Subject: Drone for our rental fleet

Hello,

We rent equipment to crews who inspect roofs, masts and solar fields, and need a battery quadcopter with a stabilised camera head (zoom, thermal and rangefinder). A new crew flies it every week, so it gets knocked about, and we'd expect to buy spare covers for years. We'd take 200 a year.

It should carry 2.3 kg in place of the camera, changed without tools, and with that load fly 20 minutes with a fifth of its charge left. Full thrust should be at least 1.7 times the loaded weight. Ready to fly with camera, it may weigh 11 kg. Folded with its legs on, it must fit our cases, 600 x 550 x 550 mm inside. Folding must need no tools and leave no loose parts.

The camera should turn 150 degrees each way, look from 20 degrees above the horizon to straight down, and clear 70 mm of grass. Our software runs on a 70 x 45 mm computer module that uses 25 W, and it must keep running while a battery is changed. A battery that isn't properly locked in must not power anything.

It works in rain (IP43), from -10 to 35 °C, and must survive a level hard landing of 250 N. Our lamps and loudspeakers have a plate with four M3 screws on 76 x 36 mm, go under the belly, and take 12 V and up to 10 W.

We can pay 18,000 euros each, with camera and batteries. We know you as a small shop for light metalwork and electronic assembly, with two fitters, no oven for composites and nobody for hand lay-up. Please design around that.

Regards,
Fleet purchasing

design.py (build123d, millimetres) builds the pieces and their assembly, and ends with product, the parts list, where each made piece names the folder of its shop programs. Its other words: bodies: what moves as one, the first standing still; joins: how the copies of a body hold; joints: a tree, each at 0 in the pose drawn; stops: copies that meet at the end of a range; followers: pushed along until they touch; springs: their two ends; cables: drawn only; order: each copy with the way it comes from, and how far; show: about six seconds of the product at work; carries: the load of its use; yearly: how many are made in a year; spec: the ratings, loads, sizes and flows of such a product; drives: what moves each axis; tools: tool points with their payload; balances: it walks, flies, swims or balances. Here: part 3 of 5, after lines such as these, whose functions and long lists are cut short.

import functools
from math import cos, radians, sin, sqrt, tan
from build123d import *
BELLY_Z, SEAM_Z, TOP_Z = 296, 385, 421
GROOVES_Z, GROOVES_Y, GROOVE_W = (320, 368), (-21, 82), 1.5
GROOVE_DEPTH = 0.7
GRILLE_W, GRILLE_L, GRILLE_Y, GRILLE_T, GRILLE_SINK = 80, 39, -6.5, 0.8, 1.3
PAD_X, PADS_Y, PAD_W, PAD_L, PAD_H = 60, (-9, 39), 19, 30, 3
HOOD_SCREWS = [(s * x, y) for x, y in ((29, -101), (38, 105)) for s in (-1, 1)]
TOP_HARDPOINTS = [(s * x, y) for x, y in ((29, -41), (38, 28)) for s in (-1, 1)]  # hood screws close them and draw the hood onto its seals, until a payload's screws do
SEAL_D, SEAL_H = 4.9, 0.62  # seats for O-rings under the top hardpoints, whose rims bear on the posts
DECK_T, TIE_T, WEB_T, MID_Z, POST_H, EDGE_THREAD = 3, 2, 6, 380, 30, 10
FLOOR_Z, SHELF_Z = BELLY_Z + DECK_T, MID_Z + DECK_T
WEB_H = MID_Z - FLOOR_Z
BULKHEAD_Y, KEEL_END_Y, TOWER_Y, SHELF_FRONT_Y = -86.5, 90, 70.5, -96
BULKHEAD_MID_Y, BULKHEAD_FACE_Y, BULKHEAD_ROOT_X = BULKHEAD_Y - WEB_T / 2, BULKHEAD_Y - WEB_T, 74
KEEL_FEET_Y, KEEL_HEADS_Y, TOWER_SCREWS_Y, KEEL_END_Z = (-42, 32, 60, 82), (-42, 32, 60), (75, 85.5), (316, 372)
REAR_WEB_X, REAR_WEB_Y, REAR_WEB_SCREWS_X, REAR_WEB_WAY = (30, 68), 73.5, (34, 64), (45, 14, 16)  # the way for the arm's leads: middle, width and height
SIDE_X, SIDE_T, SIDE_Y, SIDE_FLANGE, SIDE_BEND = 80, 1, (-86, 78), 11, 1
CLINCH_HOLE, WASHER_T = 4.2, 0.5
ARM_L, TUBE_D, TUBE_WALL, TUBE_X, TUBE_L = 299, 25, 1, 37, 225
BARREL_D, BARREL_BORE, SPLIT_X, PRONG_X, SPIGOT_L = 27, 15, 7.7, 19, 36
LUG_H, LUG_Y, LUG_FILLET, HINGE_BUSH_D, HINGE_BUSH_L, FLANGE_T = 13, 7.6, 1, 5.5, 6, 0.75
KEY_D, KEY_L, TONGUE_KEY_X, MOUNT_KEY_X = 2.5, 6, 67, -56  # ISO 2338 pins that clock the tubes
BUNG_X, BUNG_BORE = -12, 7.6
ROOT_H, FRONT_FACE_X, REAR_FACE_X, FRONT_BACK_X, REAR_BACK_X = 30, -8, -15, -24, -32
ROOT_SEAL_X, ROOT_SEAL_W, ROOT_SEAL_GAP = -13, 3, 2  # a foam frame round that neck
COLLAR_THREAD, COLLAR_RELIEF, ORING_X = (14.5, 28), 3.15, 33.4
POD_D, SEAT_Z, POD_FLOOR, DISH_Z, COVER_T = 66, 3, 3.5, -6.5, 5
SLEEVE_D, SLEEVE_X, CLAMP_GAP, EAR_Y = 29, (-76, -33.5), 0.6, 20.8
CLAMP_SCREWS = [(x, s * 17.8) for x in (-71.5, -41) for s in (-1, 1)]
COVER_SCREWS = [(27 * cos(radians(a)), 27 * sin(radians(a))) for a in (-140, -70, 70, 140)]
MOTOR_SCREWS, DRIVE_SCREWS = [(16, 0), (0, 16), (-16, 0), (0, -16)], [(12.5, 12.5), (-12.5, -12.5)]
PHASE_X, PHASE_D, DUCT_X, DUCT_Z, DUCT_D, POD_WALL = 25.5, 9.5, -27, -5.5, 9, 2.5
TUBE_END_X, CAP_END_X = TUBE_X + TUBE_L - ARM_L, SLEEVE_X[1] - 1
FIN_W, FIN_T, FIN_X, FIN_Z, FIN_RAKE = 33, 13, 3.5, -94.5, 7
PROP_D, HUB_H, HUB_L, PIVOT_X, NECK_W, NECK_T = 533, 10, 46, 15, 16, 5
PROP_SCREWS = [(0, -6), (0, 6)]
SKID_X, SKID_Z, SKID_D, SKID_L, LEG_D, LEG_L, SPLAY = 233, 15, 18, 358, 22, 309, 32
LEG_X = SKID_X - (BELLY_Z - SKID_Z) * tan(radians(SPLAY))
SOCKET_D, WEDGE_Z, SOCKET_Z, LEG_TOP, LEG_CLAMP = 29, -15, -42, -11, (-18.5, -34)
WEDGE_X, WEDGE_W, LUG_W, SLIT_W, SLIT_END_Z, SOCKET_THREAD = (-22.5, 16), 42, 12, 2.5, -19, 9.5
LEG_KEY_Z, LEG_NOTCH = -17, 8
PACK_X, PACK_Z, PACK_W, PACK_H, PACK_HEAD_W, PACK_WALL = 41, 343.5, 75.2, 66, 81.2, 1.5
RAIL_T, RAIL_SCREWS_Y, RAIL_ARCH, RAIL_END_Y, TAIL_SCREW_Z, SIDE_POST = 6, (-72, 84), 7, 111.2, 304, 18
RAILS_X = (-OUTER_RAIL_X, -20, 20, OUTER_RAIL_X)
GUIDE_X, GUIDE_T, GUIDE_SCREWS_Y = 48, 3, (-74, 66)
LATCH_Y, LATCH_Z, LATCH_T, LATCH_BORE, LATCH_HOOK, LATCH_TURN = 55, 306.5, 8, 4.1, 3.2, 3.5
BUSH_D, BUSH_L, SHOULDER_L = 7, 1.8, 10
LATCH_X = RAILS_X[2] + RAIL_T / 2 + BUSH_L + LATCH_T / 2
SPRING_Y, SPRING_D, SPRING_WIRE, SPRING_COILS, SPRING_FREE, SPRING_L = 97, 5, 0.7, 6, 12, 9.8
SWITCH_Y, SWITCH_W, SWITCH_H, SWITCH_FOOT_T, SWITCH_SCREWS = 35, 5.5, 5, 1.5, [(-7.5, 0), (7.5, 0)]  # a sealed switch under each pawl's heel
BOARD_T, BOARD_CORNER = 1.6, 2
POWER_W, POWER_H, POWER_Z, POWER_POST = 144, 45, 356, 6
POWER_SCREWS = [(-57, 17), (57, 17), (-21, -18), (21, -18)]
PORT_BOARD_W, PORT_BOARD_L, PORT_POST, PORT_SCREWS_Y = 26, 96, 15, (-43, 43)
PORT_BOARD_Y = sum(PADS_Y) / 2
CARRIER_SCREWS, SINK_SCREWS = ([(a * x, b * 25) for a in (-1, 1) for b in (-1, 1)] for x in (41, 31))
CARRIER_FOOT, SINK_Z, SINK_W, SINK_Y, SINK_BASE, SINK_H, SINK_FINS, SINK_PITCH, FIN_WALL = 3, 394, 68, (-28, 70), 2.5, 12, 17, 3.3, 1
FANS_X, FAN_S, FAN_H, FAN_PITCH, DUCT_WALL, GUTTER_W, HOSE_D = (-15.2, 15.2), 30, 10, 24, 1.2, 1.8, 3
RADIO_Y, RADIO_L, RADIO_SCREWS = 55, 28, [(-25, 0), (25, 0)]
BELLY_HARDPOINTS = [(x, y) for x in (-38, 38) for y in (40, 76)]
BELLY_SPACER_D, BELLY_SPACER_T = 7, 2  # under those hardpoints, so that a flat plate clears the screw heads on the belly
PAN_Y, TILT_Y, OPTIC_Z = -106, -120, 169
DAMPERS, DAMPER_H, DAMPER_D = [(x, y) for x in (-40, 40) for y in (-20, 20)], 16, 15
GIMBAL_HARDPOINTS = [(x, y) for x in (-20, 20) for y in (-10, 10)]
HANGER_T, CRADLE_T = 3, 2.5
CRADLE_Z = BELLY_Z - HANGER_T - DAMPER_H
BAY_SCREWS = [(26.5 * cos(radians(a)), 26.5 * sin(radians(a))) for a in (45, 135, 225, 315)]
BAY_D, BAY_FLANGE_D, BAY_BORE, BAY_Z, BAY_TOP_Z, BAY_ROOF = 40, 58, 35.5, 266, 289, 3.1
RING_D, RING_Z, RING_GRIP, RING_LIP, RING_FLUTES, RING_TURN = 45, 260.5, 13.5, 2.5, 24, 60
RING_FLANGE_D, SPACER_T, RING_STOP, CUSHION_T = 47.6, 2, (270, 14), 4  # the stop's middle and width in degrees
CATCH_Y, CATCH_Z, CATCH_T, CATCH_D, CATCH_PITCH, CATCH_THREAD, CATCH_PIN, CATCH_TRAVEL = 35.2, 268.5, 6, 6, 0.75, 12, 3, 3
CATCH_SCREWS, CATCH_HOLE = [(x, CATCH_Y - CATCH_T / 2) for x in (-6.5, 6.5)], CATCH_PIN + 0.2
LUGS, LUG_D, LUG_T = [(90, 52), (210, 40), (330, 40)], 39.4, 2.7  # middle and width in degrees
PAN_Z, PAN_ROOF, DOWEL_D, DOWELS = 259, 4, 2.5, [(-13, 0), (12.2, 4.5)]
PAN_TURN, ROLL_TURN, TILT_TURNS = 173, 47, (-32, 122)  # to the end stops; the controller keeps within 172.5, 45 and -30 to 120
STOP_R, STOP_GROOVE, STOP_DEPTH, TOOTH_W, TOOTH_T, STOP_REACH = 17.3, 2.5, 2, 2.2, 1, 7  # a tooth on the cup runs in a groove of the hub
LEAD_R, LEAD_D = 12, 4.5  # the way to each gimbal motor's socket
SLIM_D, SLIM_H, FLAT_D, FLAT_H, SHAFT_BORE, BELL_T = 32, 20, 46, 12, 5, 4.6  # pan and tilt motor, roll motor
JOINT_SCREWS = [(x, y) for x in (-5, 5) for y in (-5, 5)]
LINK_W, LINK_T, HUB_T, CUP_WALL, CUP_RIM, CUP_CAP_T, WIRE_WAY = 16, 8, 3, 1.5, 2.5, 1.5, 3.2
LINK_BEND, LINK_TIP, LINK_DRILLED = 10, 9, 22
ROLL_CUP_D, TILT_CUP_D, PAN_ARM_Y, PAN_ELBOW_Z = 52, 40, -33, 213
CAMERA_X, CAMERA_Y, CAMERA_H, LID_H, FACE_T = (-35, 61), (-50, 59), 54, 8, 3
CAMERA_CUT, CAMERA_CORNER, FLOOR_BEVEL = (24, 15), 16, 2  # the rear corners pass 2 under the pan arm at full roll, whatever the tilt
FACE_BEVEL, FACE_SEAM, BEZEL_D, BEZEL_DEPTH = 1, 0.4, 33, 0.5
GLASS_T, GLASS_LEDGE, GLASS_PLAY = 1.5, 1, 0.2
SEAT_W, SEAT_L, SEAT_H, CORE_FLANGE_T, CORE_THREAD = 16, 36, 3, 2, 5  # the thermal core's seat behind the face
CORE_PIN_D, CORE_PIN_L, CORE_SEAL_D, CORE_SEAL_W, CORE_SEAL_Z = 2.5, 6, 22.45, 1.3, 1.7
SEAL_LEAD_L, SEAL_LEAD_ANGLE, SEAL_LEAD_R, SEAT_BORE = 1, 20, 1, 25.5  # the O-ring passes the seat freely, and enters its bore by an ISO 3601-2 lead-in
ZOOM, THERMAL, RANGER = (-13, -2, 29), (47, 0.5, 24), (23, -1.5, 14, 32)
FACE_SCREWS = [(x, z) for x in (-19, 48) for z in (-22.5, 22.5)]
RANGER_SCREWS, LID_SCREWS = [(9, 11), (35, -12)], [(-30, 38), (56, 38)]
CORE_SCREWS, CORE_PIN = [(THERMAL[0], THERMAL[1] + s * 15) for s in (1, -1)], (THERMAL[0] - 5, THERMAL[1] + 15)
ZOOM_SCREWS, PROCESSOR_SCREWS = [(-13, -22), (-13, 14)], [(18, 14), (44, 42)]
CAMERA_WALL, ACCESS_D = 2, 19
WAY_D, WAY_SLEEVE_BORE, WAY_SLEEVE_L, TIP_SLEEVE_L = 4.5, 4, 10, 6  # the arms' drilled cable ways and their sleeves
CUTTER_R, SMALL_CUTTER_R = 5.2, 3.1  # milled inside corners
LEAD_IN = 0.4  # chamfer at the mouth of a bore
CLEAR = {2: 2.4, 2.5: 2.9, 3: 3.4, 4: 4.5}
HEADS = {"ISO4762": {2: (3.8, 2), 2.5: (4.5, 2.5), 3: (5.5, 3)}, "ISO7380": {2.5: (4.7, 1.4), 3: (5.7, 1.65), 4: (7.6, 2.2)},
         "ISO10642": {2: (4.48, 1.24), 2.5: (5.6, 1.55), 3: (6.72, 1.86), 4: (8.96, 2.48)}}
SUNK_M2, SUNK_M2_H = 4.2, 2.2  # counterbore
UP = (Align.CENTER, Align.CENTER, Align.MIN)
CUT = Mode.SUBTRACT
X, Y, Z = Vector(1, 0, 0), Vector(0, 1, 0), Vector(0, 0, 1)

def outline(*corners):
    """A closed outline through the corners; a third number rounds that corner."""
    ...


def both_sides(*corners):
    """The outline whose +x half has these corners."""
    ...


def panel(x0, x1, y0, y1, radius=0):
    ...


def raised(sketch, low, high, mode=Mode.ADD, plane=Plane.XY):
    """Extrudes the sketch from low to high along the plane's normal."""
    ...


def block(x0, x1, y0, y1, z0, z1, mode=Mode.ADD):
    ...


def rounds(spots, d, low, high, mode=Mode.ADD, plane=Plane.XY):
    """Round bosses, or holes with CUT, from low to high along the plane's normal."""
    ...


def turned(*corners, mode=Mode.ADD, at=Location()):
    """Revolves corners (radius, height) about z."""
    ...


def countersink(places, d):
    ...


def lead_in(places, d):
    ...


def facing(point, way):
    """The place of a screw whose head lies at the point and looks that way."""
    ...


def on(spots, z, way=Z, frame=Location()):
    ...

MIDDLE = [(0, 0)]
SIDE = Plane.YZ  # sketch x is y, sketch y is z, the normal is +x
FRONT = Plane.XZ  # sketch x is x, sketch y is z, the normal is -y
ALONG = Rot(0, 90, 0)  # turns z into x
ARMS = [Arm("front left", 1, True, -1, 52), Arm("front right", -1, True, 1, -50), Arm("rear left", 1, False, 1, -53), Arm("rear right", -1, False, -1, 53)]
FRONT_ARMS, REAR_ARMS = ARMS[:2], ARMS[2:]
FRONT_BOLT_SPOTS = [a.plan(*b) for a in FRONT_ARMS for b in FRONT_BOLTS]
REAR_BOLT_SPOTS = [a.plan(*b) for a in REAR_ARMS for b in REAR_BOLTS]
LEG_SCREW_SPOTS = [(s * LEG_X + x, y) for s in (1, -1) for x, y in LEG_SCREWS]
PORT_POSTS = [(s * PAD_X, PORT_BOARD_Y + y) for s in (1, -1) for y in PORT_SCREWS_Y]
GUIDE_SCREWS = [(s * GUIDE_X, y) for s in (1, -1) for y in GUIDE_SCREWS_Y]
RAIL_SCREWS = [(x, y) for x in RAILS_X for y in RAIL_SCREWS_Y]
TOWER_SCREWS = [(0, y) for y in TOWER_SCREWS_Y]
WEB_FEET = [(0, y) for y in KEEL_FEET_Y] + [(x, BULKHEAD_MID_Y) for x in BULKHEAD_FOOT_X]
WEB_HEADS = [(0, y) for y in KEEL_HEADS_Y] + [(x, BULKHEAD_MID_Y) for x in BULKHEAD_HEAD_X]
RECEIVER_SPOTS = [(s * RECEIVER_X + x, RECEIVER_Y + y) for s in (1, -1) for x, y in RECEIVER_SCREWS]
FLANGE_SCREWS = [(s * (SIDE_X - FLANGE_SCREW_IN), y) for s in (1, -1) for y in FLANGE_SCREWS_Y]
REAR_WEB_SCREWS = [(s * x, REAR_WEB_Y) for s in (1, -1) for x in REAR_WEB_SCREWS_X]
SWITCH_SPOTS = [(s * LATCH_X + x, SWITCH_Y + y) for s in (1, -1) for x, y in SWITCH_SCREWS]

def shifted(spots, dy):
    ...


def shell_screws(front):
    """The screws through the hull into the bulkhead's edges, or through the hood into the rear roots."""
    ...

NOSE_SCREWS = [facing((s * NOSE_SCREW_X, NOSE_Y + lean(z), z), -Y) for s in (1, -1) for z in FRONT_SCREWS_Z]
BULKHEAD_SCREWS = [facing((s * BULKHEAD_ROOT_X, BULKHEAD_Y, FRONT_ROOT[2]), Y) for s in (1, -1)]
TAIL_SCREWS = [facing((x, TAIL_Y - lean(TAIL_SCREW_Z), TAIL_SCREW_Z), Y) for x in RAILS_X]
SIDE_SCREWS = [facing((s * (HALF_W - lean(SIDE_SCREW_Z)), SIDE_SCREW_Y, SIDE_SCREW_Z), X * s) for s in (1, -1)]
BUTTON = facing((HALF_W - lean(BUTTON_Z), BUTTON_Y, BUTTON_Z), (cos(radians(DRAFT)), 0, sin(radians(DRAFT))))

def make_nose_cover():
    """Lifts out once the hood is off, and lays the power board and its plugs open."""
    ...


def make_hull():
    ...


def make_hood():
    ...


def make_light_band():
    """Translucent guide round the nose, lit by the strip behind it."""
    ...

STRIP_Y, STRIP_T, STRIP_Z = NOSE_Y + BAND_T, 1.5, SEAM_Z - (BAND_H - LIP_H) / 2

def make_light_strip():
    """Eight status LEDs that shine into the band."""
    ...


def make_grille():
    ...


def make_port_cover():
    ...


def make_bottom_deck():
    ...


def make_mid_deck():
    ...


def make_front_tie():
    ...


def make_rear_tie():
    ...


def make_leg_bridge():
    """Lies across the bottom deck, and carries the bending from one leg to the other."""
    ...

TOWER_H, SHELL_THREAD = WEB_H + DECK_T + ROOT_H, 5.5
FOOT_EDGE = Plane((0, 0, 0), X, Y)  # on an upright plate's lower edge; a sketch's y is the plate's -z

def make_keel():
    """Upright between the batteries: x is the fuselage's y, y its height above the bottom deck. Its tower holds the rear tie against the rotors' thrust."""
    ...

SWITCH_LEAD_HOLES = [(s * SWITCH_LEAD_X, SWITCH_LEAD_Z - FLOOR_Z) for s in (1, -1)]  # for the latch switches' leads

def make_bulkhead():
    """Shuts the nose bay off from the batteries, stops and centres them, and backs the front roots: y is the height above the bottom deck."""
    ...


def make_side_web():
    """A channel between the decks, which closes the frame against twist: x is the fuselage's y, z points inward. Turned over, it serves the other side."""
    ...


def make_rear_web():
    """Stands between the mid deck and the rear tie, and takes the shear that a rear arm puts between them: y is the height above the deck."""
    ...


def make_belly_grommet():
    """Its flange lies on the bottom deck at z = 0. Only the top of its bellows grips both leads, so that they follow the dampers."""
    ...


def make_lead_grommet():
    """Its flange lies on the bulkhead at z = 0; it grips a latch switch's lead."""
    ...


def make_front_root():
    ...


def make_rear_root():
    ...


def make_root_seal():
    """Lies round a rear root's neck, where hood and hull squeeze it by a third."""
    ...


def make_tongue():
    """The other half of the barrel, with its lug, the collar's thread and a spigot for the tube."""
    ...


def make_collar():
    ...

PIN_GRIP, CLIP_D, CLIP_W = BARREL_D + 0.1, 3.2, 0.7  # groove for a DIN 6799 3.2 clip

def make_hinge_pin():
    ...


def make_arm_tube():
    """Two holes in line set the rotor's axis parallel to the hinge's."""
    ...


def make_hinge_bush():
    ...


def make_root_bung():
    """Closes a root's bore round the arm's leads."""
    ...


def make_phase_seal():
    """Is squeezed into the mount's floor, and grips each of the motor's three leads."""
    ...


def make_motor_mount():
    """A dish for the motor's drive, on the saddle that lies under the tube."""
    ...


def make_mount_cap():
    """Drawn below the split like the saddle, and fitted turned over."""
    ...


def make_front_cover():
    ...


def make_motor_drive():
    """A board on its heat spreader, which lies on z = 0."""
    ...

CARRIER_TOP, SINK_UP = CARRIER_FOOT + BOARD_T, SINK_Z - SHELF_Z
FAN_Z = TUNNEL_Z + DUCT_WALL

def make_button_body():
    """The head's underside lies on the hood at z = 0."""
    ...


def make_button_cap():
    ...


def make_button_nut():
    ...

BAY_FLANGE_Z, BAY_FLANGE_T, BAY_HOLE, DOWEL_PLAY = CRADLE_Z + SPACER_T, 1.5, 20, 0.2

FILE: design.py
def sector(middle, width, radius, round_by=0):
    """A wedge from the axis, cut off by a circle."""
    with BuildSketch(mode=Mode.PRIVATE) as wedge:
        add(outline((0, 0), *[(2 * radius * cos(radians(middle + k * width / 2)), 2 * radius * sin(radians(middle + k * width / 2))) for k in (-1, 0, 1)]))
        Circle(radius, mode=Mode.INTERSECT)
        if round_by:
            fillet([v for v in wedge.vertices() if Vector(v).length > radius - 0.01 and abs(v.Y) > 0.01], round_by)
    return wedge.sketch


RING_BORE, RING_ROOM_D, RING_BEVEL, RING_FLUTE_R = BAY_BORE + 0.4, BAY_D + 0.15, 0.6, 1.5
RING_FLUTE_AT, RING_FLANGE_Z = RING_D / 2 + RING_FLUTE_R - 0.4, CRADLE_Z - RING_Z
RING_H, RING_NOTCH_Z = RING_FLANGE_Z + SPACER_T - 0.2, RING_FLANGE_Z - 0.3
RING_OUTSIDE = [(RING_D / 2 - RING_BEVEL, 0), (RING_D / 2, RING_BEVEL), (RING_D / 2, RING_FLANGE_Z), (RING_FLANGE_D / 2, RING_FLANGE_Z), (RING_FLANGE_D / 2, RING_H)]
RING_INSIDE = [(RING_ROOM_D / 2 + LEAD_IN, RING_H), (RING_ROOM_D / 2, RING_H - LEAD_IN), (RING_ROOM_D / 2, RING_LIP), (RING_BORE / 2, RING_LIP)]


def make_lock_ring():
    """A bayonet ring that hangs on the cradle by its flange. A notch in the flange ends its turn at open and at locked, where the catch drops into its hole."""
    with BuildPart() as ring:
        turned((RING_BORE / 2, 0), *RING_OUTSIDE, *RING_INSIDE)
        for middle, width in LUGS:  # entry gaps
            raised(sector(middle + RING_TURN, width + 10, BAY_D / 2, 1.6), 0, RING_LIP, CUT)
        raised(sector(RING_STOP[0] + RING_TURN / 2, RING_STOP[1] + RING_TURN, RING_FLANGE_D), RING_NOTCH_Z, RING_H, CUT)
        with PolarLocations(RING_FLUTE_AT, RING_FLUTES):
            Cylinder(RING_FLUTE_R, RING_GRIP, align=UP, mode=CUT)
        rounds([(0, CATCH_Z - RING_Z)], CATCH_HOLE, -RING_D, 0, CUT, FRONT)
    return ring.part


def make_ring_stop():
    """Spaces the bay from the cradle, so that the ring's flange turns between them; its tooth lies in the flange's notch."""
    with BuildPart() as stop:
        with BuildSketch():
            Circle(BAY_FLANGE_D / 2)
            Circle(RING_FLANGE_D / 2 + 0.3, mode=CUT)
            add(sector(*RING_STOP, RING_FLANGE_D / 2 + 1))
            Circle(BAY_D / 2 + 0.8, mode=CUT)
        extrude(amount=SPACER_T)
        rounds(BAY_SCREWS, CLEAR[2], 0, SPACER_T, CUT)
    return stop.part


CATCH_TOP, CATCH_DEPTH = CRADLE_Z - CRADLE_T - CATCH_Z, 8.5


def make_catch_block():
    """Hangs under the cradle and holds the catch, whose axis is z."""
    with BuildPart() as holder:
        raised(both_sides((9.5, -5.5, 3), (9.5, CATCH_TOP)), 0, CATCH_T)
        rounds(MIDDLE, CATCH_D, 0, CATCH_T, CUT)
        rounds([(x, -CATCH_T / 2) for x, _ in CATCH_SCREWS], 2.5, CATCH_TOP - CATCH_DEPTH, CATCH_TOP, CUT, FOOT_EDGE)
    return holder.part


def make_catch_body():
    """An index plunger's body: the hexagon seats at z = 0, the thread points to -z."""
    with BuildPart() as body:
        with BuildSketch():
            RegularPolygon(4, 6, major_radius=False)
        extrude(amount=3.5)
        rounds(MIDDLE, CATCH_D - 1, -1, 0)
        rounds(MIDDLE, CATCH_D, -CATCH_THREAD, -1)
        rounds(MIDDLE, CATCH_PIN + 0.04, -CATCH_THREAD, 3.5, CUT)
    return body.part


def make_catch_pin():
    with BuildPart() as pin:
        r, tip = CATCH_PIN / 2, -CATCH_THREAD - CATCH_TRAVEL
        turned((0, tip), (r - 0.3, tip), (r, tip + 0.3), (r, 3.5), (3.8, 3.5), (3.8, 9, 1.5), (6, 10.5), (6, 13.5, 1.5), (0, 13.5))
    return pin.part


PAN_CUP_D, PAN_TOP_Z, LUG_Z = BAY_BORE - 0.1, PAN_Z + SLIM_H + PAN_ROOF, RING_Z + RING_LIP
PAN_RIM_Z, PAN_BORE, PAN_BEVEL, DOWEL_SEAT = PAN_Z + 0.5, SLIM_D + 0.6, 0.8, DOWEL_D - 0.02
PAN_LEAD = (0, -LEAD_R)


def stop_teeth(inner, outer, teeth):
    """What is left of a lip on a cup's rim. A tooth is a bearing in degrees, and its two flanks' distances from that line."""
    with BuildSketch(mode=Mode.PRIVATE) as left:
        for bearing, a, b in teeth:
            add(Rot(0, 0, bearing) * panel(0, outer + 1, a, b))
        Circle(outer, mode=Mode.INTERSECT)
        Circle(inner, mode=CUT)
    return left.sketch


def make_pan_cup():
    """Houses the pan motor and carries the quick release's lugs; heights are the fuselage's."""
    r = PAN_CUP_D / 2
    with BuildPart() as cup:
        turned((PAN_BORE / 2, PAN_RIM_Z), (r, PAN_RIM_Z), (r, PAN_TOP_Z - PAN_BEVEL), (r - PAN_BEVEL, PAN_TOP_Z), (SHAFT_BORE / 2, PAN_TOP_Z), (SHAFT_BORE / 2, PAN_Z + SLIM_H), (PAN_BORE / 2, PAN_Z + SLIM_H))
        with BuildSketch(Plane.XY.offset(LUG_Z)):
            for middle, width in LUGS:
                add(sector(middle, width, LUG_D / 2))
            Circle(r - 0.5, mode=CUT)
        extrude(amount=LUG_T)
        lead_in(on(MIDDLE, PAN_RIM_Z, -Z), PAN_BORE)
        raised(stop_teeth(PAN_BORE / 2 + LEAD_IN, r, [(270, -TOOTH_W / 2, TOOTH_W / 2)]), PAN_RIM_Z - STOP_DEPTH, PAN_RIM_Z)
        rounds(JOINT_SCREWS, CLEAR[2], PAN_Z, PAN_TOP_Z, CUT)
        rounds(JOINT_SCREWS, SUNK_M2, PAN_TOP_Z - SUNK_M2_H, PAN_TOP_Z, CUT)
        rounds(DOWELS, DOWEL_SEAT, PAN_TOP_Z - PAN_ROOF, PAN_TOP_Z, CUT)
        rounds([PAN_LEAD], LEAD_D, PAN_TOP_Z - PAN_ROOF, PAN_TOP_Z, CUT)
    return cup.part


def make_contact_pads():
    """Underneath are the loom's socket and a stacking plug, which reaches through the cup's roof into the pan motor's socket."""
    with BuildPart() as pads:
        with BuildSketch():
            SlotOverall(28, 20, rotation=90)
        extrude(amount=1)
        for (x, y), reach in ((MIDDLE[0], 1), (PAN_LEAD, PAN_ROOF - 1)):
            block(x - 1.7, x + 1.7, y - 1.2, y + 1.2, -reach, 0)
    return pads.part


def make_contact_block():
    """Spring pins in a block that hangs through the bay's roof."""
    with BuildPart() as pins:
        rounds(MIDDLE, 19.8, -BAY_ROOF, 0)
        rounds(MIDDLE, 23, 0, 1.5)
        rounds([(x, y) for x in (-6, -3, 0, 3, 6) for y in (-2, 2)], 1.2, PAN_TOP_Z + 1 - BAY_TOP_Z, -BAY_ROOF)
    return pins.part


STATOR_BASE, ROLL_BEARING, ROLL_BEARING_Z, ROLL_BELL_Z = 3.5, (20, 27, 4), 5, 10.2


def gimbal_stator(d, core, bore, tooth, top):
    """Base with driver, encoder and a keyed socket underneath, and the wound core; it is screwed down at z = 0."""
    with BuildPart() as stator:
        rounds(MIDDLE, d, 0, STATOR_BASE)
        with BuildSketch(Plane.XY.offset(STATOR_BASE)):
            Circle(core / 2)
            with PolarLocations(0.42 * d - tooth / 2, 12):
                Rectangle(tooth, d * 0.12)
            Circle(bore / 2, mode=CUT)
        extrude(amount=top - STATOR_BASE)
        block(-LEAD_R - 1.2, -LEAD_R + 1.2, -1.7, 1.7, -1, 0)
        rounds(MIDDLE, 7.04, 0, top, CUT)
        rounds(JOINT_SCREWS, 2, 0, 4, CUT)
    return stator.part


def gimbal_rotor(d, h, under, hub=0):
    """Magnet bell on a hollow shaft; what it turns is screwed on at z = h."""
    with BuildPart() as rotor:
        turned((SHAFT_BORE / 2, 0.5), (3.5, 0.5), (3.5, under), (d * 0.435, under), (d * 0.435, 3.9), (d / 2, 3.9), (d / 2, h), (SHAFT_BORE / 2, h))
        if hub:
            turned((3.5, 4), (hub / 2, 4), (hub / 2, under), (3.5, under))
        rounds(JOINT_SCREWS, 2, h - BELL_T, h, CUT)
    return rotor.part


def make_slim_stator():
    return gimbal_stator(SLIM_D, 18.6, 7, 5.8, SLIM_H - BELL_T - 0.1)


def make_slim_rotor():
    return gimbal_rotor(SLIM_D, SLIM_H, SLIM_H - BELL_T)


def make_roll_stator():
    return gimbal_stator(FLAT_D, 30, ROLL_BEARING[1], 5, ROLL_BELL_Z - 0.3)


def make_roll_rotor():
    return gimbal_rotor(FLAT_D, FLAT_H, ROLL_BELL_Z, ROLL_BEARING[0] - 0.04)


def make_roll_bearing():
    """Four-point bearing for the overhung camera: 1.6 N m in a landing at 3 g, of about 4 N m that it bears."""
    return sleeve(*ROLL_BEARING)


HUB = [(TILT_CUP_D / 2, 0), (TILT_CUP_D / 2, 0.5), (TILT_CUP_D / 2 + 2, HUB_T - 0.5), (TILT_CUP_D / 2 + 2, HUB_T)]


def make_rotor_hub():
    """Lies on a rotor at z = 0 and closes its cup. The bridge across its groove, toward +x, meets the cup's teeth."""
    with BuildPart() as hub:
        turned((SHAFT_BORE / 2, 0), *HUB, (SHAFT_BORE / 2, HUB_T))
        rounds(JOINT_SCREWS, CLEAR[2], 0, HUB_T, CUT)
        revolve(Rot(0, 0, STOP_REACH) * (Plane.XZ * panel(STOP_R - STOP_GROOVE / 2, STOP_R + STOP_GROOVE / 2, 0, STOP_DEPTH)), Axis.Z, 360 - 2 * STOP_REACH, mode=CUT)
        rounds([(STOP_R * cos(radians(a)), STOP_R * sin(radians(a))) for a in (-STOP_REACH, STOP_REACH)], STOP_GROOVE, 0, STOP_DEPTH, CUT)
    return hub.part


def motor_cup(d, motor_d, motor_h, lip_r, teeth):
    """The motor's base lies on z = 0; an arm enters the slot behind it from +x, under the cap. The teeth on its rim are the axis's end stops."""
    back, rim = -CUP_WALL - LINK_T, motor_h - 0.5
    with BuildPart() as cup:
        turned((SHAFT_BORE / 2, back), (d / 2, back), (d / 2, rim), (motor_d / 2 + 0.5, rim), (motor_d / 2 + 0.5, 0), (SHAFT_BORE / 2, 0))
        with BuildSketch(Plane.XY.offset(back)):
            Circle(d / 2 - CUP_RIM)
            add(panel(0, d, -LINK_W / 2 - 0.1, LINK_W / 2 + 0.1))
        extrude(amount=LINK_T, mode=CUT)
        lead_in(on(MIDDLE, rim), motor_d + 1)
        raised(stop_teeth(motor_d / 2 + 0.5 + LEAD_IN, lip_r, teeth), rim, rim + STOP_DEPTH)
        rounds(JOINT_SCREWS, CLEAR[2], back, 0, CUT)
        rounds([(-LEAD_R, 0)], LEAD_D, back, 0, CUT)
    return cup.part


ROLL_CUP, TILT_CUP = (ROLL_CUP_D, FLAT_D, FLAT_H, ROLL_CUP_D / 2), (TILT_CUP_D, SLIM_D, SLIM_H, SLIM_D / 2 + 0.5 + LEAD_IN + TOOTH_T)


def make_roll_cup():
    """The roll arm, which leaves toward +y, meets its teeth."""
    return motor_cup(*ROLL_CUP, [(90 + s * ROLL_TURN, s * LINK_W / 2, s * (LINK_W / 2 + 4)) for s in (1, -1)])

def make_tilt_cup():
    return motor_cup(*TILT_CUP, [(turn + s * (STOP_REACH + 0.1), -TOOTH_W / 2, TOOTH_W / 2) for s, turn in zip((-1, 1), TILT_TURNS)])


def cap_profile(d):
    return [(0, 0), (d / 2, 0), (d / 2, CUP_CAP_T - 0.8), (d / 2 - 0.8, CUP_CAP_T), (6.5, CUP_CAP_T), (6, CUP_CAP_T - 0.4), (0, CUP_CAP_T - 0.4)]


def cup_cap(d):
    with BuildPart() as cap:
        turned(*cap_profile(d))
    return cap.part


def make_roll_cap():
    return cup_cap(ROLL_CUP_D)


def make_tilt_cap():
    return cup_cap(TILT_CUP_D)


def link_tips(corners):
    """Both ends of an arm, each as a plane that looks into it."""
    ends = [(Vector(*a), (Vector(*b) - Vector(*a)).normalized()) for a, b in (corners[:2], corners[:-3:-1])]
    return [Plane(point - way * LINK_TIP, z_dir=way) for point, way in ends]


def link(corners, ends):
    """An arm LINK_T thick along the corners, LINK_W wide in z. ends: the planes of its two screwed faces, normals into the arm."""
    def strip(width, inset):
        first, last = [tip.offset(inset).origin for tip in link_tips(corners)]
        with BuildLine(mode=Mode.PRIVATE) as path:
            FilletPolyline(first, *corners[1:-1], last, radius=LINK_BEND)
        with BuildSketch(mode=Mode.PRIVATE) as band:
            trace(path.line, width)
            if inset:
                with Locations(first, last):
                    Circle(width / 2)
        return band.sketch

    with BuildPart() as arm:
        raised(strip(LINK_T, 0), -LINK_W / 2, LINK_W / 2)
        raised(strip(WIRE_WAY, LINK_DRILLED - 1), -WIRE_WAY / 2, LINK_W / 2, CUT)  # cable channel
        for tip, face in zip(link_tips(corners), ends):
            rounds(MIDDLE, WAY_D, 0, LINK_DRILLED, CUT, tip)
            rounds(MIDDLE, SHAFT_BORE, 0, LINK_T, CUT, face)  # right through, so that the loom's plugs are led round the corner in sight
            rounds(JOINT_SCREWS, CLEAR[2], 0, LINK_T, CUT, face)
            countersink(on(JOINT_SCREWS, LINK_T, Z, face.location), 2)
    return arm.part


PAN_ARM_Z, PAN_ARM_MID_Y = PAN_Z - HUB_T - LINK_T / 2, PAN_ARM_Y + LINK_T / 2
PAN_ARM = [(PAN_Y, PAN_ARM_Z), (PAN_ARM_MID_Y - (PAN_ARM_Z - PAN_ELBOW_Z - 2), PAN_ARM_Z), (PAN_ARM_MID_Y, PAN_ELBOW_Z + 2), (PAN_ARM_MID_Y, OPTIC_Z)]
ROLL_BASE_Y = PAN_ARM_Y - CUP_WALL
TILT_BASE_X = CAMERA_X[0] - HUB_T - SLIM_H
ROLL_ARM_Y, ROLL_ARM_X = ROLL_BASE_Y - FLAT_H - LINK_T / 2, TILT_BASE_X - CUP_WALL - LINK_T / 2
ROLL_ARM = [(0, ROLL_ARM_Y), (ROLL_ARM_X + 24, ROLL_ARM_Y), (ROLL_ARM_X, ROLL_ARM_Y - 24), (ROLL_ARM_X, TILT_Y)]
PAN_LINK = PAN_ARM, [Plane((PAN_Y, PAN_ARM_Z + LINK_T / 2, 0), Z, -Y), Plane((PAN_ARM_Y, OPTIC_Z, 0), Z, X)]
ROLL_LINK = [(-x, y) for x, y in ROLL_ARM], [Plane((0, ROLL_ARM_Y + LINK_T / 2, 0), Z, -Y), Plane((-ROLL_ARM_X - LINK_T / 2, TILT_Y, 0), Z, X)]


def make_pan_arm():
    """x is the fuselage's y, y its height."""
    return link(*PAN_LINK)


def make_roll_arm():
    """Drawn turned over, so that its channel lies underneath when fitted."""
    return link(*ROLL_LINK)


# The camera's frame: its origin is where the roll and tilt axes cross
CAMERA_Z, LID_Z, FACE_Y = CAMERA_H / 2, CAMERA_H / 2 - LID_H, CAMERA_Y[0] + FACE_T
CAMERA_FLOOR_Z = -CAMERA_Z + CAMERA_WALL
LID_BEVEL, LID_SUNK_D, LID_SUNK_H, FACE_THREAD, LID_THREAD, SILL_Z = 3, 5, 4, 7, 8, -CAMERA_Z + 7.5
VENT_X, VENT_Y, VENT_SINK, VENT_D = (-28, 1), (-42, 6), 0.5, 3
LID_GROOVE_X, LID_GROOVE_Y = -30.2, (-44, 8)
VENT_HOLES = [(VENT_X[0] + 3.5 + 5.5 * i + 2.75 * (j % 2), VENT_Y[1] - 4 - 4.8 * j) for j in range(8) for i in range(5 - j % 2)]


def camera_plan():
    (x0, x1), y1, (dx, dy) = CAMERA_X, CAMERA_Y[1], CAMERA_CUT
    return outline((x0, FACE_Y), (x1, FACE_Y), (x1, y1 - dy, CAMERA_CORNER), (x1 - dx, y1, CAMERA_CORNER), (x0 + dx, y1, CAMERA_CORNER), (x0, y1 - dy, CAMERA_CORNER))


def camera_room(wall, front_y):
    """The inside in plan; it leaves a post under each screw of the lid."""
    (x0, x1), y1, (dx, dy), (left, y), (right, _) = CAMERA_X, CAMERA_Y[1], CAMERA_CUT, *LID_SCREWS
    side, back = y1 - dy + 2.5, y1 - wall - 0.5
    return outline((x0 + wall, front_y, CUTTER_R), (x1 - wall, front_y, CUTTER_R), (x1 - wall, y - 4, CUTTER_R), (right - 4, y - 4, 1), (right - 4, side, CUTTER_R), (x1 - dx - 1, back, CUTTER_R),
                   (x0 + dx + 1, back, CUTTER_R), (left + 4, side, CUTTER_R), (left + 4, y - 4, 1), (x0 + wall, y - 4, CUTTER_R))


def make_camera_body():
    with BuildPart() as body:
        raised(camera_plan(), -CAMERA_Z, LID_Z)
        chamfer([e for e in body.edges().group_by(Axis.Z)[0] if e.center().Y > FACE_Y + 1], FLOOR_BEVEL)
        raised(camera_room(CAMERA_WALL, FACE_Y - 8), SILL_Z, LID_Z, CUT)
        raised(camera_room(CAMERA_WALL, FACE_Y + 9), CAMERA_FLOOR_Z, LID_Z, CUT)
        rounds(MIDDLE, SHAFT_BORE, CAMERA_X[0], 0, CUT, SIDE)
        rounds(JOINT_SCREWS, CLEAR[2], CAMERA_X[0], 0, CUT, SIDE)
        rounds(MIDDLE, ACCESS_D, 0, CAMERA_X[1], CUT, SIDE)  # a straight driver reaches the tilt motor's screws
        rounds([s for s in FACE_SCREWS if s[1] < 0], 2.5, -FACE_Y - FACE_THREAD, -FACE_Y, CUT, FRONT)
        rounds(LID_SCREWS, 2.5, LID_Z - LID_THREAD, LID_Z, CUT)
        rounds(ZOOM_SCREWS + PROCESSOR_SCREWS, CLEAR[2.5], -CAMERA_Z, CAMERA_FLOOR_Z, CUT)
    return body.part


def blanking_plug(d, length, head=0):
    """Rubber, a little over its hole; the hole's mouth lies at z = 0."""
    r = d / 2 + 0.1
    with BuildPart() as plug:
        turned((0, -length), (r - 0.4, -length), (r, 0.4 - length), (r, 0), *([(head / 2, 0), (head / 2 - 0.6, 0.8), (0, 0.8)] if head else [(0, 0)]))
    return plug.part


def make_camera_lid():
    with BuildPart() as lid:
        raised(camera_plan(), LID_Z, CAMERA_Z)
        chamfer([e for e in lid.edges().group_by(Axis.Z)[-1] if e.center().Y > FACE_Y + 1], LID_BEVEL)
        raised(panel(CAMERA_X[0] + 4, CAMERA_X[1] - 4, FACE_Y + 9, LID_SCREWS[0][1] - 5, CUTTER_R), LID_Z, CAMERA_Z - CAMERA_WALL, CUT)
        raised(panel(*VENT_X, *VENT_Y, SMALL_CUTTER_R), CAMERA_Z - VENT_SINK, CAMERA_Z, CUT)
        with BuildSketch(Plane.XY.offset(CAMERA_Z)):
            with Locations((LID_GROOVE_X, sum(LID_GROOVE_Y) / 2)):
                SlotOverall(LID_GROOVE_Y[1] - LID_GROOVE_Y[0], GROOVE_W, rotation=90)
        extrude(amount=-GROOVE_DEPTH, mode=CUT)
        rounds(VENT_HOLES, VENT_D, LID_Z, CAMERA_Z, CUT)
        rounds([s for s in FACE_SCREWS if s[1] > 0], 2.5, -FACE_Y - FACE_THREAD, -FACE_Y, CUT, FRONT)
        rounds(LID_SCREWS, CLEAR[2.5], LID_Z, CAMERA_Z, CUT)
        rounds(LID_SCREWS, LID_SUNK_D, CAMERA_Z - LID_SUNK_H, CAMERA_Z, CUT)
    return lid.part


def make_vent_membrane():
    """Lets air through the lid's holes, and no rain."""
    with BuildPart() as membrane:
        raised(panel(*VENT_X, VENT_Y[0] + 6, VENT_Y[1], 3), -0.2, 0)
    return membrane.part


def ranger_window(grow=0):
    x, z, w, h = RANGER
    with BuildSketch(mode=Mode.PRIVATE) as window:
        with Locations((x, z)):
            SlotOverall(h + grow, w + grow, rotation=90)
    return window.sketch


def core_seat():
    """The thermal core's flange, and the pad that it lies on."""
    x, z, _ = THERMAL
    return panel(x - SEAT_W / 2, x + SEAT_W / 2, z - SEAT_L / 2, z + SEAT_L / 2, 2)


ZOOM_LEDGE_Z, RANGER_LEDGE_Z, CORE_PIN_DEPTH, CORE_PIN_SEAT = FACE_T - BEZEL_DEPTH - GLASS_T, FACE_T - GLASS_T, CORE_PIN_L - CORE_FLANGE_T + 0.8, CORE_PIN_D - 0.02

CORE_BORE = [(THERMAL[2] / 2 + SEAL_LEAD_L * tan(radians(SEAL_LEAD_ANGLE)), 0), (THERMAL[2] / 2, SEAL_LEAD_L, SEAL_LEAD_R), (THERMAL[2] / 2, FACE_T)]


def make_camera_face():
    """y is the height, z points forward. The windows lie on ledges; the thermal core is centred by its bore, squared by the pad behind and clocked by a pin."""
    (x0, x1), bevel, low = CAMERA_X, LID_BEVEL, FLOOR_BEVEL
    with BuildPart() as face:
        raised(outline((x0, low - CAMERA_Z), (x0 + low, -CAMERA_Z), (x1 - low, -CAMERA_Z), (x1, low - CAMERA_Z), (x1, CAMERA_Z - bevel), (x1 - bevel, CAMERA_Z), (x0 + bevel, CAMERA_Z), (x0, CAMERA_Z - bevel)), 0, FACE_T)
        chamfer(face.edges().group_by(Axis.Z)[-1], FACE_BEVEL)
        raised(outline((LID_Z - FACE_SEAM, FACE_T), (LID_Z, FACE_T - FACE_SEAM), (LID_Z + FACE_SEAM, FACE_T)), x0, x1, CUT, SIDE)  # the lid's seam runs on across it
        raised(core_seat(), -SEAT_H, 0)
        rounds([THERMAL[:2]], SEAT_BORE, -SEAT_H, 0, CUT)
        turned((0, 0), *CORE_BORE, (0, FACE_T), mode=CUT, at=Pos(*THERMAL[:2]))
        for d, floor in ((BEZEL_D, FACE_T - BEZEL_DEPTH), (ZOOM[2] + GLASS_PLAY, ZOOM_LEDGE_Z), (ZOOM[2] - 2 * GLASS_LEDGE, 0)):
            rounds([ZOOM[:2]], d, floor, FACE_T, CUT)
        raised(ranger_window(GLASS_PLAY), RANGER_LEDGE_Z, FACE_T, CUT)
        raised(ranger_window(-2 * GLASS_LEDGE), 0, FACE_T, CUT)
        rounds(CORE_SCREWS, 2, -SEAT_H, CORE_THREAD - SEAT_H, CUT)
        rounds([CORE_PIN], CORE_PIN_SEAT, -SEAT_H, CORE_PIN_DEPTH - SEAT_H, CUT)
        rounds(RANGER_SCREWS, CLEAR[2], 0, FACE_T, CUT)
        rounds(FACE_SCREWS, CLEAR[2.5], 0, FACE_T, CUT)
        countersink(on(FACE_SCREWS, FACE_T), 2.5)
        countersink(on(RANGER_SCREWS, FACE_T), 2)
    return face.part


def window(d, thick):
    with BuildPart() as glass:
        Cylinder(d / 2, thick, align=UP)
    return glass.part


def make_zoom_window():
    return window(ZOOM[2], GLASS_T)


def make_thermal_lens():
    return window(THERMAL[2] - 4, 1)


def make_ranger_window():
    with BuildPart() as glass:
        raised(ranger_window(), RANGER_LEDGE_Z, FACE_T)
    return glass.part


def make_zoom_camera():
    x, z, d = ZOOM
    with BuildPart() as zoom:
        block(x - 16, x + 17, FACE_Y + 11, 30, CAMERA_FLOOR_Z, LID_Z - 2)
        turned((d / 2 - 2, 11), (d / 2 - 1, 11), (d / 2 - 1, -3), (0, -3), (0, 9.5), (d / 4, 8.5), at=FRONT.location * Pos(x, z, -FACE_Y - 11.2))
        rounds(ZOOM_SCREWS, 2.5, CAMERA_FLOOR_Z, CAMERA_FLOOR_Z + 5, CUT)
    return zoom.part


def make_thermal_camera():
    x, z, d = THERMAL
    r, seat, groove = d / 2 - 0.03, -SEAT_H, [CORE_SEAL_Z + s * CORE_SEAL_W / 2 for s in (-1, 1)]
    back = FRONT.offset(-FACE_Y)
    with BuildPart() as core:
        turned((0, FACE_T), (r - 0.3, FACE_T), (r, FACE_T - 0.3), (r, groove[1]), (CORE_SEAL_D / 2, groove[1]), (CORE_SEAL_D / 2, groove[0]), (r, groove[0]), (r, 0),
               (r - 1.5, 0), (r - 1.5, -14), (0, -14), at=back.location * Pos(x, z))
        raised(core_seat(), seat - CORE_FLANGE_T, seat, plane=back)
        rounds(CORE_SCREWS, CLEAR[2], seat - CORE_FLANGE_T, seat, CUT, back)
        rounds([CORE_PIN], CORE_PIN_D + 0.05, seat - CORE_FLANGE_T, seat, CUT, back)
        block(x - 10.5, x + 10.5, FACE_Y + 14, FACE_Y + 34, z - 10.5, z + 10.5)
        rounds([(x, z)], d - 4, -CAMERA_Y[0] - 1.2, -CAMERA_Y[0], CUT, FRONT)
    return core.part


def make_rangefinder():
    x, z, w, h = RANGER
    with BuildPart() as ranger:
        block(x - w / 2, x + w / 2, FACE_Y, FACE_Y + 42, z - h / 2, z + h / 2)
        for ear_x, ear_z in RANGER_SCREWS:
            block(min(ear_x - 2.5, x), max(ear_x + 2.5, x), FACE_Y, FACE_Y + 4, ear_z - 2.5, ear_z + 2.5)
        rounds(RANGER_SCREWS, 2, -FACE_Y - 4, -FACE_Y, CUT, FRONT)
    return ranger.part


PROCESSOR_SOCKETS, PROCESSOR_Z = [(12.5, 33), (12.5, 15), (THERMAL[0], 6), (RANGER[0], 6)], CAMERA_FLOOR_Z + 5 + BOARD_T + 1.5


def make_image_processor():
    with BuildPart() as board:
        rounds(PROCESSOR_SCREWS, 5, CAMERA_FLOOR_Z, CAMERA_FLOOR_Z + 5)
        block(10, 49, 2, 46, CAMERA_FLOOR_Z + 5, CAMERA_FLOOR_Z + 5 + BOARD_T)
        for x in range(16, 44, 4):
            block(x, x + 1.5, 10, 38, CAMERA_FLOOR_Z + 5 + BOARD_T, CAMERA_FLOOR_Z + 18)
        for x, y in PROCESSOR_SOCKETS:
            block(x - 2, x + 2, y - 2, y + 2, PROCESSOR_Z - 1.5, PROCESSOR_Z)
        rounds(PROCESSOR_SCREWS, 2.5, CAMERA_FLOOR_Z, CAMERA_FLOOR_Z + 5, CUT)
    return board.part


# ---------------------------------------------------------------- standard parts

@functools.cache
def screw(name):
    """A socket screw by its name, such as ISO7380 M3x8."""
    kind, size = name.split(" M")
    d, length = map(float, size.split("x"))
    head, high = HEADS[kind][d]
    top = 0 if kind == "ISO10642" else high
    heads = {"ISO4762": [(d / 2, 0), (head / 2, 0), (head / 2, 0.9 * high), (head / 2 - 0.1 * high, high)],
             "ISO7380": [(d / 2, 0), (head / 2, 0), (head / 2, 0.2 * high), (0.38 * head, 0.68 * high), (0.22 * head, high)],
             "ISO10642": [(d / 2, -high), (head / 2, 0)]}
    with BuildPart() as part:
        turned((0, -length), (0.4 * d, -length), (d / 2, 0.1 * d - length), *heads[kind], (0, top))
        with BuildSketch(Plane.XY.offset(top)):
            RegularPolygon(d * (0.4 if kind == "ISO4762" else 0.31), 6, major_radius=False)
        extrude(amount=-0.55 * high, mode=CUT)
    return part.part


POST_AF, POST_STUD, POST_NECK = 5.5, 6, 0.75


def post_depth(length):
    return min(6, length - 1.5)


@functools.cache
def standoff(length):
    """M3 hexagon standoff with its stud below z = 0."""
    with BuildPart() as part:
        Cylinder(0.59 * POST_AF, length, align=UP)
        chamfer(part.edges().filter_by(GeomType.CIRCLE), 0.08 * POST_AF)
        with BuildSketch():
            RegularPolygon(POST_AF / 2, 6, major_radius=False, rotation=30)
        extrude(amount=length, mode=Mode.INTERSECT)
        rounds(MIDDLE, 3, length - post_depth(length), length, CUT)
        rounds(MIDDLE, 2.35, -POST_NECK, 0)
        rounds(MIDDLE, 3, -POST_STUD, -POST_NECK)
        chamfer(part.edges().group_by(Axis.Z)[0], 0.3)
    return part.part


def sleeve(bore, d, thick):
    with BuildPart() as part:
        turned((bore / 2, 0), (d / 2, 0), (d / 2, thick), (bore / 2, thick))
    return part.part


def make_pin_clip():
    with BuildPart() as clip:
        turned((1.6, 0), (3.5, 0), (3.5, 0.6), (1.6, 0.6))
        block(0, 4, -1.35, 1.35, 0, 0.6, CUT)
    return clip.part


def make_clinch_nut():
    with BuildPart() as nut:
        turned((1.5, -0.9), (CLINCH_HOLE / 2, -0.9), (CLINCH_HOLE / 2, 0), (3.15, 0), (3.15, 1.5), (1.5, 1.5))
    return nut.part


def o_ring(bore, cord):
    with BuildPart() as ring:
        Torus((bore + cord) / 2, cord / 2)
    return ring.part


def make_latch_screw():
    with BuildPart() as part:
        turned((0, -7), (1.5, -7), (1.5, -1.5), (1.1, -1.5), (1.1, 0), (2, 0), (2, SHOULDER_L), (3.5, SHOULDER_L), (3.5, SHOULDER_L + 3), (0, SHOULDER_L + 3))
        with BuildSketch(Plane.XY.offset(SHOULDER_L + 3)):
            RegularPolygon(1, 6, major_radius=False)
        extrude(amount=-1.5, mode=CUT)
    return part.part


def dowel(d, length):
    with BuildPart() as pin:
        r, edge = d / 2, 0.08 * d
        turned((0, 0), (r - edge, 0), (r, edge), (r, length - edge), (r - edge, length), (0, length))
    return pin.part


# ---------------------------------------------------------------- places

OVER = Rot(180, 0, 0)
PACKS = [Pos(s * PACK_X, 0, PACK_Z) for s in (1, -1)]
LEGS = [Rot(0, 0, turn) * Pos(LEG_X, 0, BELLY_Z) * Rot(0, -SPLAY, 0) for turn in (0, 180)]
SKIDS = [Pos(s * SKID_X, 0, SKID_Z) for s in (1, -1)]
TEES = [leg * Pos(0, 0, -(BELLY_Z - SKID_Z) / cos(radians(SPLAY))) for leg in LEGS]
PIVOTS = [facing((s * (RAILS_X[2] + RAIL_T / 2), LATCH_Y, LATCH_Z), X * s) for s in (1, -1)]
LATCHES = [Plane((s * LATCH_X - LATCH_T / 2, LATCH_Y, LATCH_Z), Y, X).location for s in (1, -1)]
LATCH_SPRINGS = [Pos(s * LATCH_X, SPRING_Y, FLOOR_Z) for s in (1, -1)]
SWITCHES = [Pos(s * LATCH_X, SWITCH_Y, FLOOR_Z) for s in (1, -1)]
SIDE_WEBS = [Plane((s * SIDE_X, 0, FLOOR_Z + WEB_H / 2), Y, -X * s).location for s in (1, -1)]
REAR_WEBS = [Plane((0, REAR_WEB_Y + s * WEB_T / 2, SHELF_Z), X * s, -Y * s).location for s in (1, -1)]
KEYS = [a.pod * Pos(x, 0, 0.1 - d / 2) for a in ARMS for x, d in ((TONGUE_KEY_X - ARM_L, TUBE_D), (MOUNT_KEY_X, SLEEVE_D))] + [leg * facing((SOCKET_D / 2 - 0.1, 0, LEG_KEY_Z), -X) for leg in LEGS]
POWER = Plane((0, BULKHEAD_FACE_Y - POWER_POST, POWER_Z), X, -Y).location
PORT_BOARDS = [Pos(s * PAD_X, PORT_BOARD_Y, SHELF_Z + PORT_POST) for s in (1, -1)]
CARRIER, SINK = Pos(0, GRILLE_Y, SHELF_Z), Pos(0, GRILLE_Y, SINK_Z)
FANS = [SINK * Pos(x, 0, FAN_Z) for x in FANS_X]
GIMBAL = Pos(0, PAN_Y, 0)
CATCH = GIMBAL * Plane((0, CATCH_Y, CATCH_Z), -X, Y).location
PAN_MOTOR = Plane((0, PAN_Y, PAN_Z + SLIM_H), Y, -Z).location
ROLL_MOTOR = Plane((0, ROLL_BASE_Y, OPTIC_Z), Z, -Y).location
TILT_MOTOR = Plane((TILT_BASE_X, TILT_Y, OPTIC_Z), Y, X).location
PAN_ARM_AT, ROLL_ARM_AT = SIDE.location, Pos(0, 0, OPTIC_Z) * Rot(0, 180, 0)
TIPS = [place * tip.location for place, (corners, _) in ((PAN_ARM_AT, PAN_LINK), (ROLL_ARM_AT, ROLL_LINK)) for tip in link_tips(corners)]
WAYS, CUP_TIPS = [tip * Pos(0, 0, LINK_TIP + SHAFT_BORE / 2) for tip in TIPS], TIPS[1::2]
CUP_BACK = Pos(0, 0, -CUP_WALL - LINK_T) * OVER
CAMERA = Pos(0, TILT_Y, OPTIC_Z)
FACE = CAMERA * Plane((0, FACE_Y, 0), X, -Y).location
FIN_FOOT = Pos(FIN_X + (FIN_Z + 4 - DISH_Z + COVER_T) * tan(radians(FIN_RAKE)) - FIN_T / 2 + 1.65, 0, FIN_Z + 4) * Rot(0, FIN_RAKE, 0)

# Every set of screws: its size and where the heads bear. Hood, shell, side and tail screws have a dry nylon patch, since threadlocker cracks ASA; all others that go into metal are set with medium threadlocker
SCREWS = {
    "Web screw": ("ISO7380 M3x10", on(WEB_FEET, BELLY_Z, -Z) + on(WEB_HEADS, SHELF_Z) + [facing((0, BULKHEAD_FACE_Y, z), -Y) for z in KEEL_END_Z]),
    "Rail screw": ("ISO7380 M3x10", on(RAIL_SCREWS, BELLY_Z, -Z)),
    "Flange screw": ("ISO7380 M3x6", on(FLANGE_SCREWS, BELLY_Z, -Z) + on(FLANGE_SCREWS, SHELF_Z + WASHER_T)),
    "Switch screw": ("ISO4762 M2x4", on(SWITCH_SPOTS, FLOOR_Z + SWITCH_FOOT_T)),
    "Tail screw": ("ISO7380 M3x8", TAIL_SCREWS),
    "Side screw": ("ISO7380 M3x6", SIDE_SCREWS),
    "Root screw": ("ISO7380 M4x10", on(FRONT_BOLT_SPOTS, BELLY_Z, -Z) + on(FRONT_BOLT_SPOTS, FLOOR_Z + ROOT_H + TIE_T) + on(REAR_BOLT_SPOTS, MID_Z, -Z) + on(REAR_BOLT_SPOTS, SHELF_Z + ROOT_H + TIE_T)),
    "Bulkhead screw": ("ISO10642 M3x12", BULKHEAD_SCREWS),
    "Socket screw": ("ISO7380 M4x16", on(LEG_SCREW_SPOTS, FLOOR_Z + WEB_T)),
    "Guide screw": ("ISO10642 M3x6", on(GUIDE_SCREWS, MID_Z - GUIDE_T, -Z)),
    "Tie screw": ("ISO7380 M3x10", on(REAR_WEB_SCREWS, MID_Z, -Z) + on(TOWER_SCREWS + REAR_WEB_SCREWS, FLOOR_Z + TOWER_H + TIE_T)),
    "Board screw": ("ISO7380 M3x5", on(POWER_SCREWS, BOARD_T, Z, POWER) + on(PORT_POSTS, SHELF_Z + PORT_POST + BOARD_T)),
    "Carrier screw": ("ISO7380 M2.5x8", on(CARRIER_SCREWS, CARRIER_TOP, Z, CARRIER)),
    "Sink screw": ("ISO7380 M2.5x8", on(SINK_SCREWS, SINK_BASE + 2, Z, SINK)),
    "Module screw": ("ISO7380 M2.5x8", on(shifted(RADIO_SCREWS, RADIO_Y) + RECEIVER_SPOTS, SHELF_Z + 2 + BOARD_T)),
    "Shell screw": ("ISO7380 M2.5x6", shell_screws(True) + shell_screws(False) + NOSE_SCREWS),
    "Hood screw": ("ISO10642 M3x12", on(HOOD_SCREWS + TOP_HARDPOINTS, TOP_Z)),
    "Leg screw": ("ISO4762 M3x12", [leg * facing((LEG_CLAMP[0], -LUG_W / 2, LEG_CLAMP[1]), -Y) for leg in LEGS]),
    "Clamp screw": ("ISO4762 M2.5x12", [p for a in ARMS for p in on(CLAMP_SCREWS, -DISH_Z, Z, a.pod)]),
    "Motor screw": ("ISO10642 M4x8", [p for a in ARMS for p in on(MOTOR_SCREWS, SEAT_Z - POD_FLOOR, -Z, a.pod)]),
    "Drive screw": ("ISO7380 M2.5x6", [p for a in ARMS for p in on(DRIVE_SCREWS, SEAT_Z - POD_FLOOR - 3, -Z, a.pod)]),
    "Cover screw": ("ISO7380 M2.5x8", [p for a in ARMS for p in on(COVER_SCREWS, DISH_Z - COVER_T + 1.6, -Z, a.pod)]),
    "Propeller screw": ("ISO4762 M3x12", [p for a in ARMS for p in on(PROP_SCREWS, HUB_H - 3, Z, a.hub)]),
    "Hanger screw": ("ISO7380 M3x6", on(GIMBAL_HARDPOINTS, BELLY_Z - HANGER_T, -Z, GIMBAL)),
    "Damper screw": ("ISO7380 M3x6", on(DAMPERS, CRADLE_Z - CRADLE_T, -Z, GIMBAL)),
    "Bay screw": ("ISO4762 M2x6", on(BAY_SCREWS, BAY_FLANGE_Z + BAY_FLANGE_T, Z, GIMBAL)),
    "Catch screw": ("ISO7380 M2.5x8", on(CATCH_SCREWS, CRADLE_Z, Z, GIMBAL)),
    "Pan stator screw": ("ISO4762 M2x5", on(JOINT_SCREWS, PAN_TOP_Z - SUNK_M2_H, Z, GIMBAL)),
    "Pan rotor screw": ("ISO10642 M2x14", on(JOINT_SCREWS, SLIM_H + HUB_T + LINK_T, Z, PAN_MOTOR)),
    "Cup screw": ("ISO10642 M2x12", [p for motor in (ROLL_MOTOR, TILT_MOTOR) for p in on(JOINT_SCREWS, -CUP_WALL - LINK_T, -Z, motor)]),
    "Roll rotor screw": ("ISO10642 M2x12", on(JOINT_SCREWS, FLAT_H + LINK_T, Z, ROLL_MOTOR)),
    "Tilt rotor screw": ("ISO4762 M2x8", on(JOINT_SCREWS, SLIM_H + HUB_T + CAMERA_WALL, Z, TILT_MOTOR)),
    "Face screw": ("ISO10642 M2.5x8", on(FACE_SCREWS, FACE_T, Z, FACE)),
    "Ranger screw": ("ISO10642 M2x6", on(RANGER_SCREWS, FACE_T, Z, FACE)),
    "Core screw": ("ISO4762 M2x5", on(CORE_SCREWS, -SEAT_H - CORE_FLANGE_T, -Z, FACE)),
    "Lid screw": ("ISO4762 M2.5x10", on(LID_SCREWS, CAMERA_Z - LID_SUNK_H, Z, CAMERA)),
    "Floor screw": ("ISO7380 M2.5x6", on(ZOOM_SCREWS + PROCESSOR_SCREWS, -CAMERA_Z, -Z, CAMERA)),
}


def each(piece, places):
    return [place * piece for place in places]


def screws(name):
    return each(screw(SCREWS[name][0]), SCREWS[name][1])


if __name__ == "__main__":
    assembly = Compound(children=[
        Pos(0, 0, BELLY_Z) * make_bottom_deck(),  # Bottom deck-1
        *each(sleeve(CLEAR[3], BELLY_SPACER_D, BELLY_SPACER_T), on(BELLY_HARDPOINTS, BELLY_Z, -Z)),  # Belly spacer
        Location() * make_hull(),  # Hull-1
        Location() * make_nose_cover(),  # Nose cover-1
        Location() * make_hood(),  # Hood-1
        Location() * make_light_band(),  # Light band-1
        Pos(0, STRIP_Y, STRIP_Z) * make_light_strip(),  # Light strip-1
        Pos(0, GRILLE_Y, TOP_Z - GRILLE_SINK) * make_grille(),  # Grille-1
        *each(make_port_cover(), [Pos(s * PAD_X, y, TOP_Z) for s in (1, -1) for y in PADS_Y]),  # Port cover
        *each(o_ring(3, 0.8), on(TOP_HARDPOINTS, SHELF_Z + POST_H + SEAL_H / 2)),  # Hardpoint seal
        BUTTON * make_button_body(),  # Button body-1
        BUTTON * make_button_cap(),  # Button cap-1
        BUTTON * make_button_nut(),  # Button nut-1
        Pos(0, 0, MID_Z) * make_mid_deck(),  # Mid deck-1
        Pos(0, 0, FLOOR_Z + ROOT_H) * make_front_tie(),  # Front tie-1
        Pos(0, 0, SHELF_Z + ROOT_H) * make_rear_tie(),  # Rear tie-1
        Pos(0, 0, FLOOR_Z) * make_leg_bridge(),  # Leg bridge-1
        Plane((-WEB_T / 2, 0, FLOOR_Z), Y, X).location * make_keel(),  # Keel-1
        Plane((0, BULKHEAD_Y, FLOOR_Z), X, -Y).location * make_bulkhead(),  # Bulkhead-1
        *each(make_side_web(), SIDE_WEBS),  # Side web
        *each(make_rear_web(), REAR_WEBS),  # Rear web
        *each(make_clinch_nut(), on(FLANGE_SCREWS, FLOOR_Z + SIDE_T) + on(FLANGE_SCREWS, MID_Z - SIDE_T, -Z)),  # Clinch nut
        *each(sleeve(3.2, 7, WASHER_T), on(FLANGE_SCREWS, SHELF_Z)),  # Flange washer

        Pos(0, PAN_Y, FLOOR_Z) * make_belly_grommet(),  # Belly grommet-1
        *each(make_lead_grommet(), [facing((x, BULKHEAD_FACE_Y, FLOOR_Z + z), -Y) for x, z in SWITCH_LEAD_HOLES]),  # Lead grommet
        *each(standoff(POST_H), on(HOOD_SCREWS + TOP_HARDPOINTS, SHELF_Z)),  # Post
        *each(make_front_root(), [a.hinge for a in FRONT_ARMS]),  # Front root
        *each(make_rear_root(), [a.hinge for a in REAR_ARMS]),  # Rear root
        *each(make_root_seal(), [a.hinge * Pos(ROOT_SEAL_X, 0) * SIDE.location for a in REAR_ARMS]),  # Root seal
        *each(make_tongue(), [a.hinge for a in ARMS]),  # Tongue
        *each(make_hinge_pin(), [Pos(a.pin + Z * BARREL_D / 2) for a in ARMS]),  # Hinge pin
        *each(make_pin_clip(), [Plane(a.pin + Z * (BARREL_D / 2 - PIN_GRIP - 0.65), a.out * -1, Z).location for a in ARMS]),  # Pin clip
        *each(make_hinge_bush(), [facing(a.pin + Z * s * LUG_H / 2, Z * s) for a in ARMS for s in (1, -1)]),  # Hinge bush
        *each(make_root_bung(), [a.hinge * Pos(BUNG_X, 0) * ALONG for a in ARMS]),  # Root bung
        *each(make_collar(), [a.hinge * Pos(SPLIT_X, 0) * ALONG for a in ARMS]),  # Collar
        *each(o_ring(TUBE_D - 0.2, 1.5), [a.hinge * Pos(SPLIT_X + ORING_X, 0) * ALONG for a in ARMS]),  # Collar seal
        *each(make_arm_tube(), [a.pod * Pos(TUBE_X - ARM_L, 0) * ALONG for a in ARMS]),  # Arm tube
        *each(dowel(KEY_D, KEY_L), KEYS),  # Key pin
        *each(make_motor_mount(), [a.pod for a in ARMS]),  # Motor mount
        *each(make_mount_cap(), [a.pod * OVER for a in ARMS]),  # Mount cap
        *each(sleeve(DUCT_D - 1, DUCT_D - 0.2, DUCT_X - TUBE_END_X), [a.pod * Pos(TUBE_END_X, 0, DUCT_Z) * ALONG for a in ARMS]),  # Duct sleeve
        *each(make_phase_seal(), [a.pod * Pos(PHASE_X, 0, SEAT_Z) for a in ARMS]),  # Phase seal
        *each(make_motor_drive(), [a.pod * Pos(0, 0, SEAT_Z - POD_FLOOR) * OVER for a in ARMS]),  # Motor drive
        *each(make_front_cover(), [a.pod for a in FRONT_ARMS]),  # Front cover
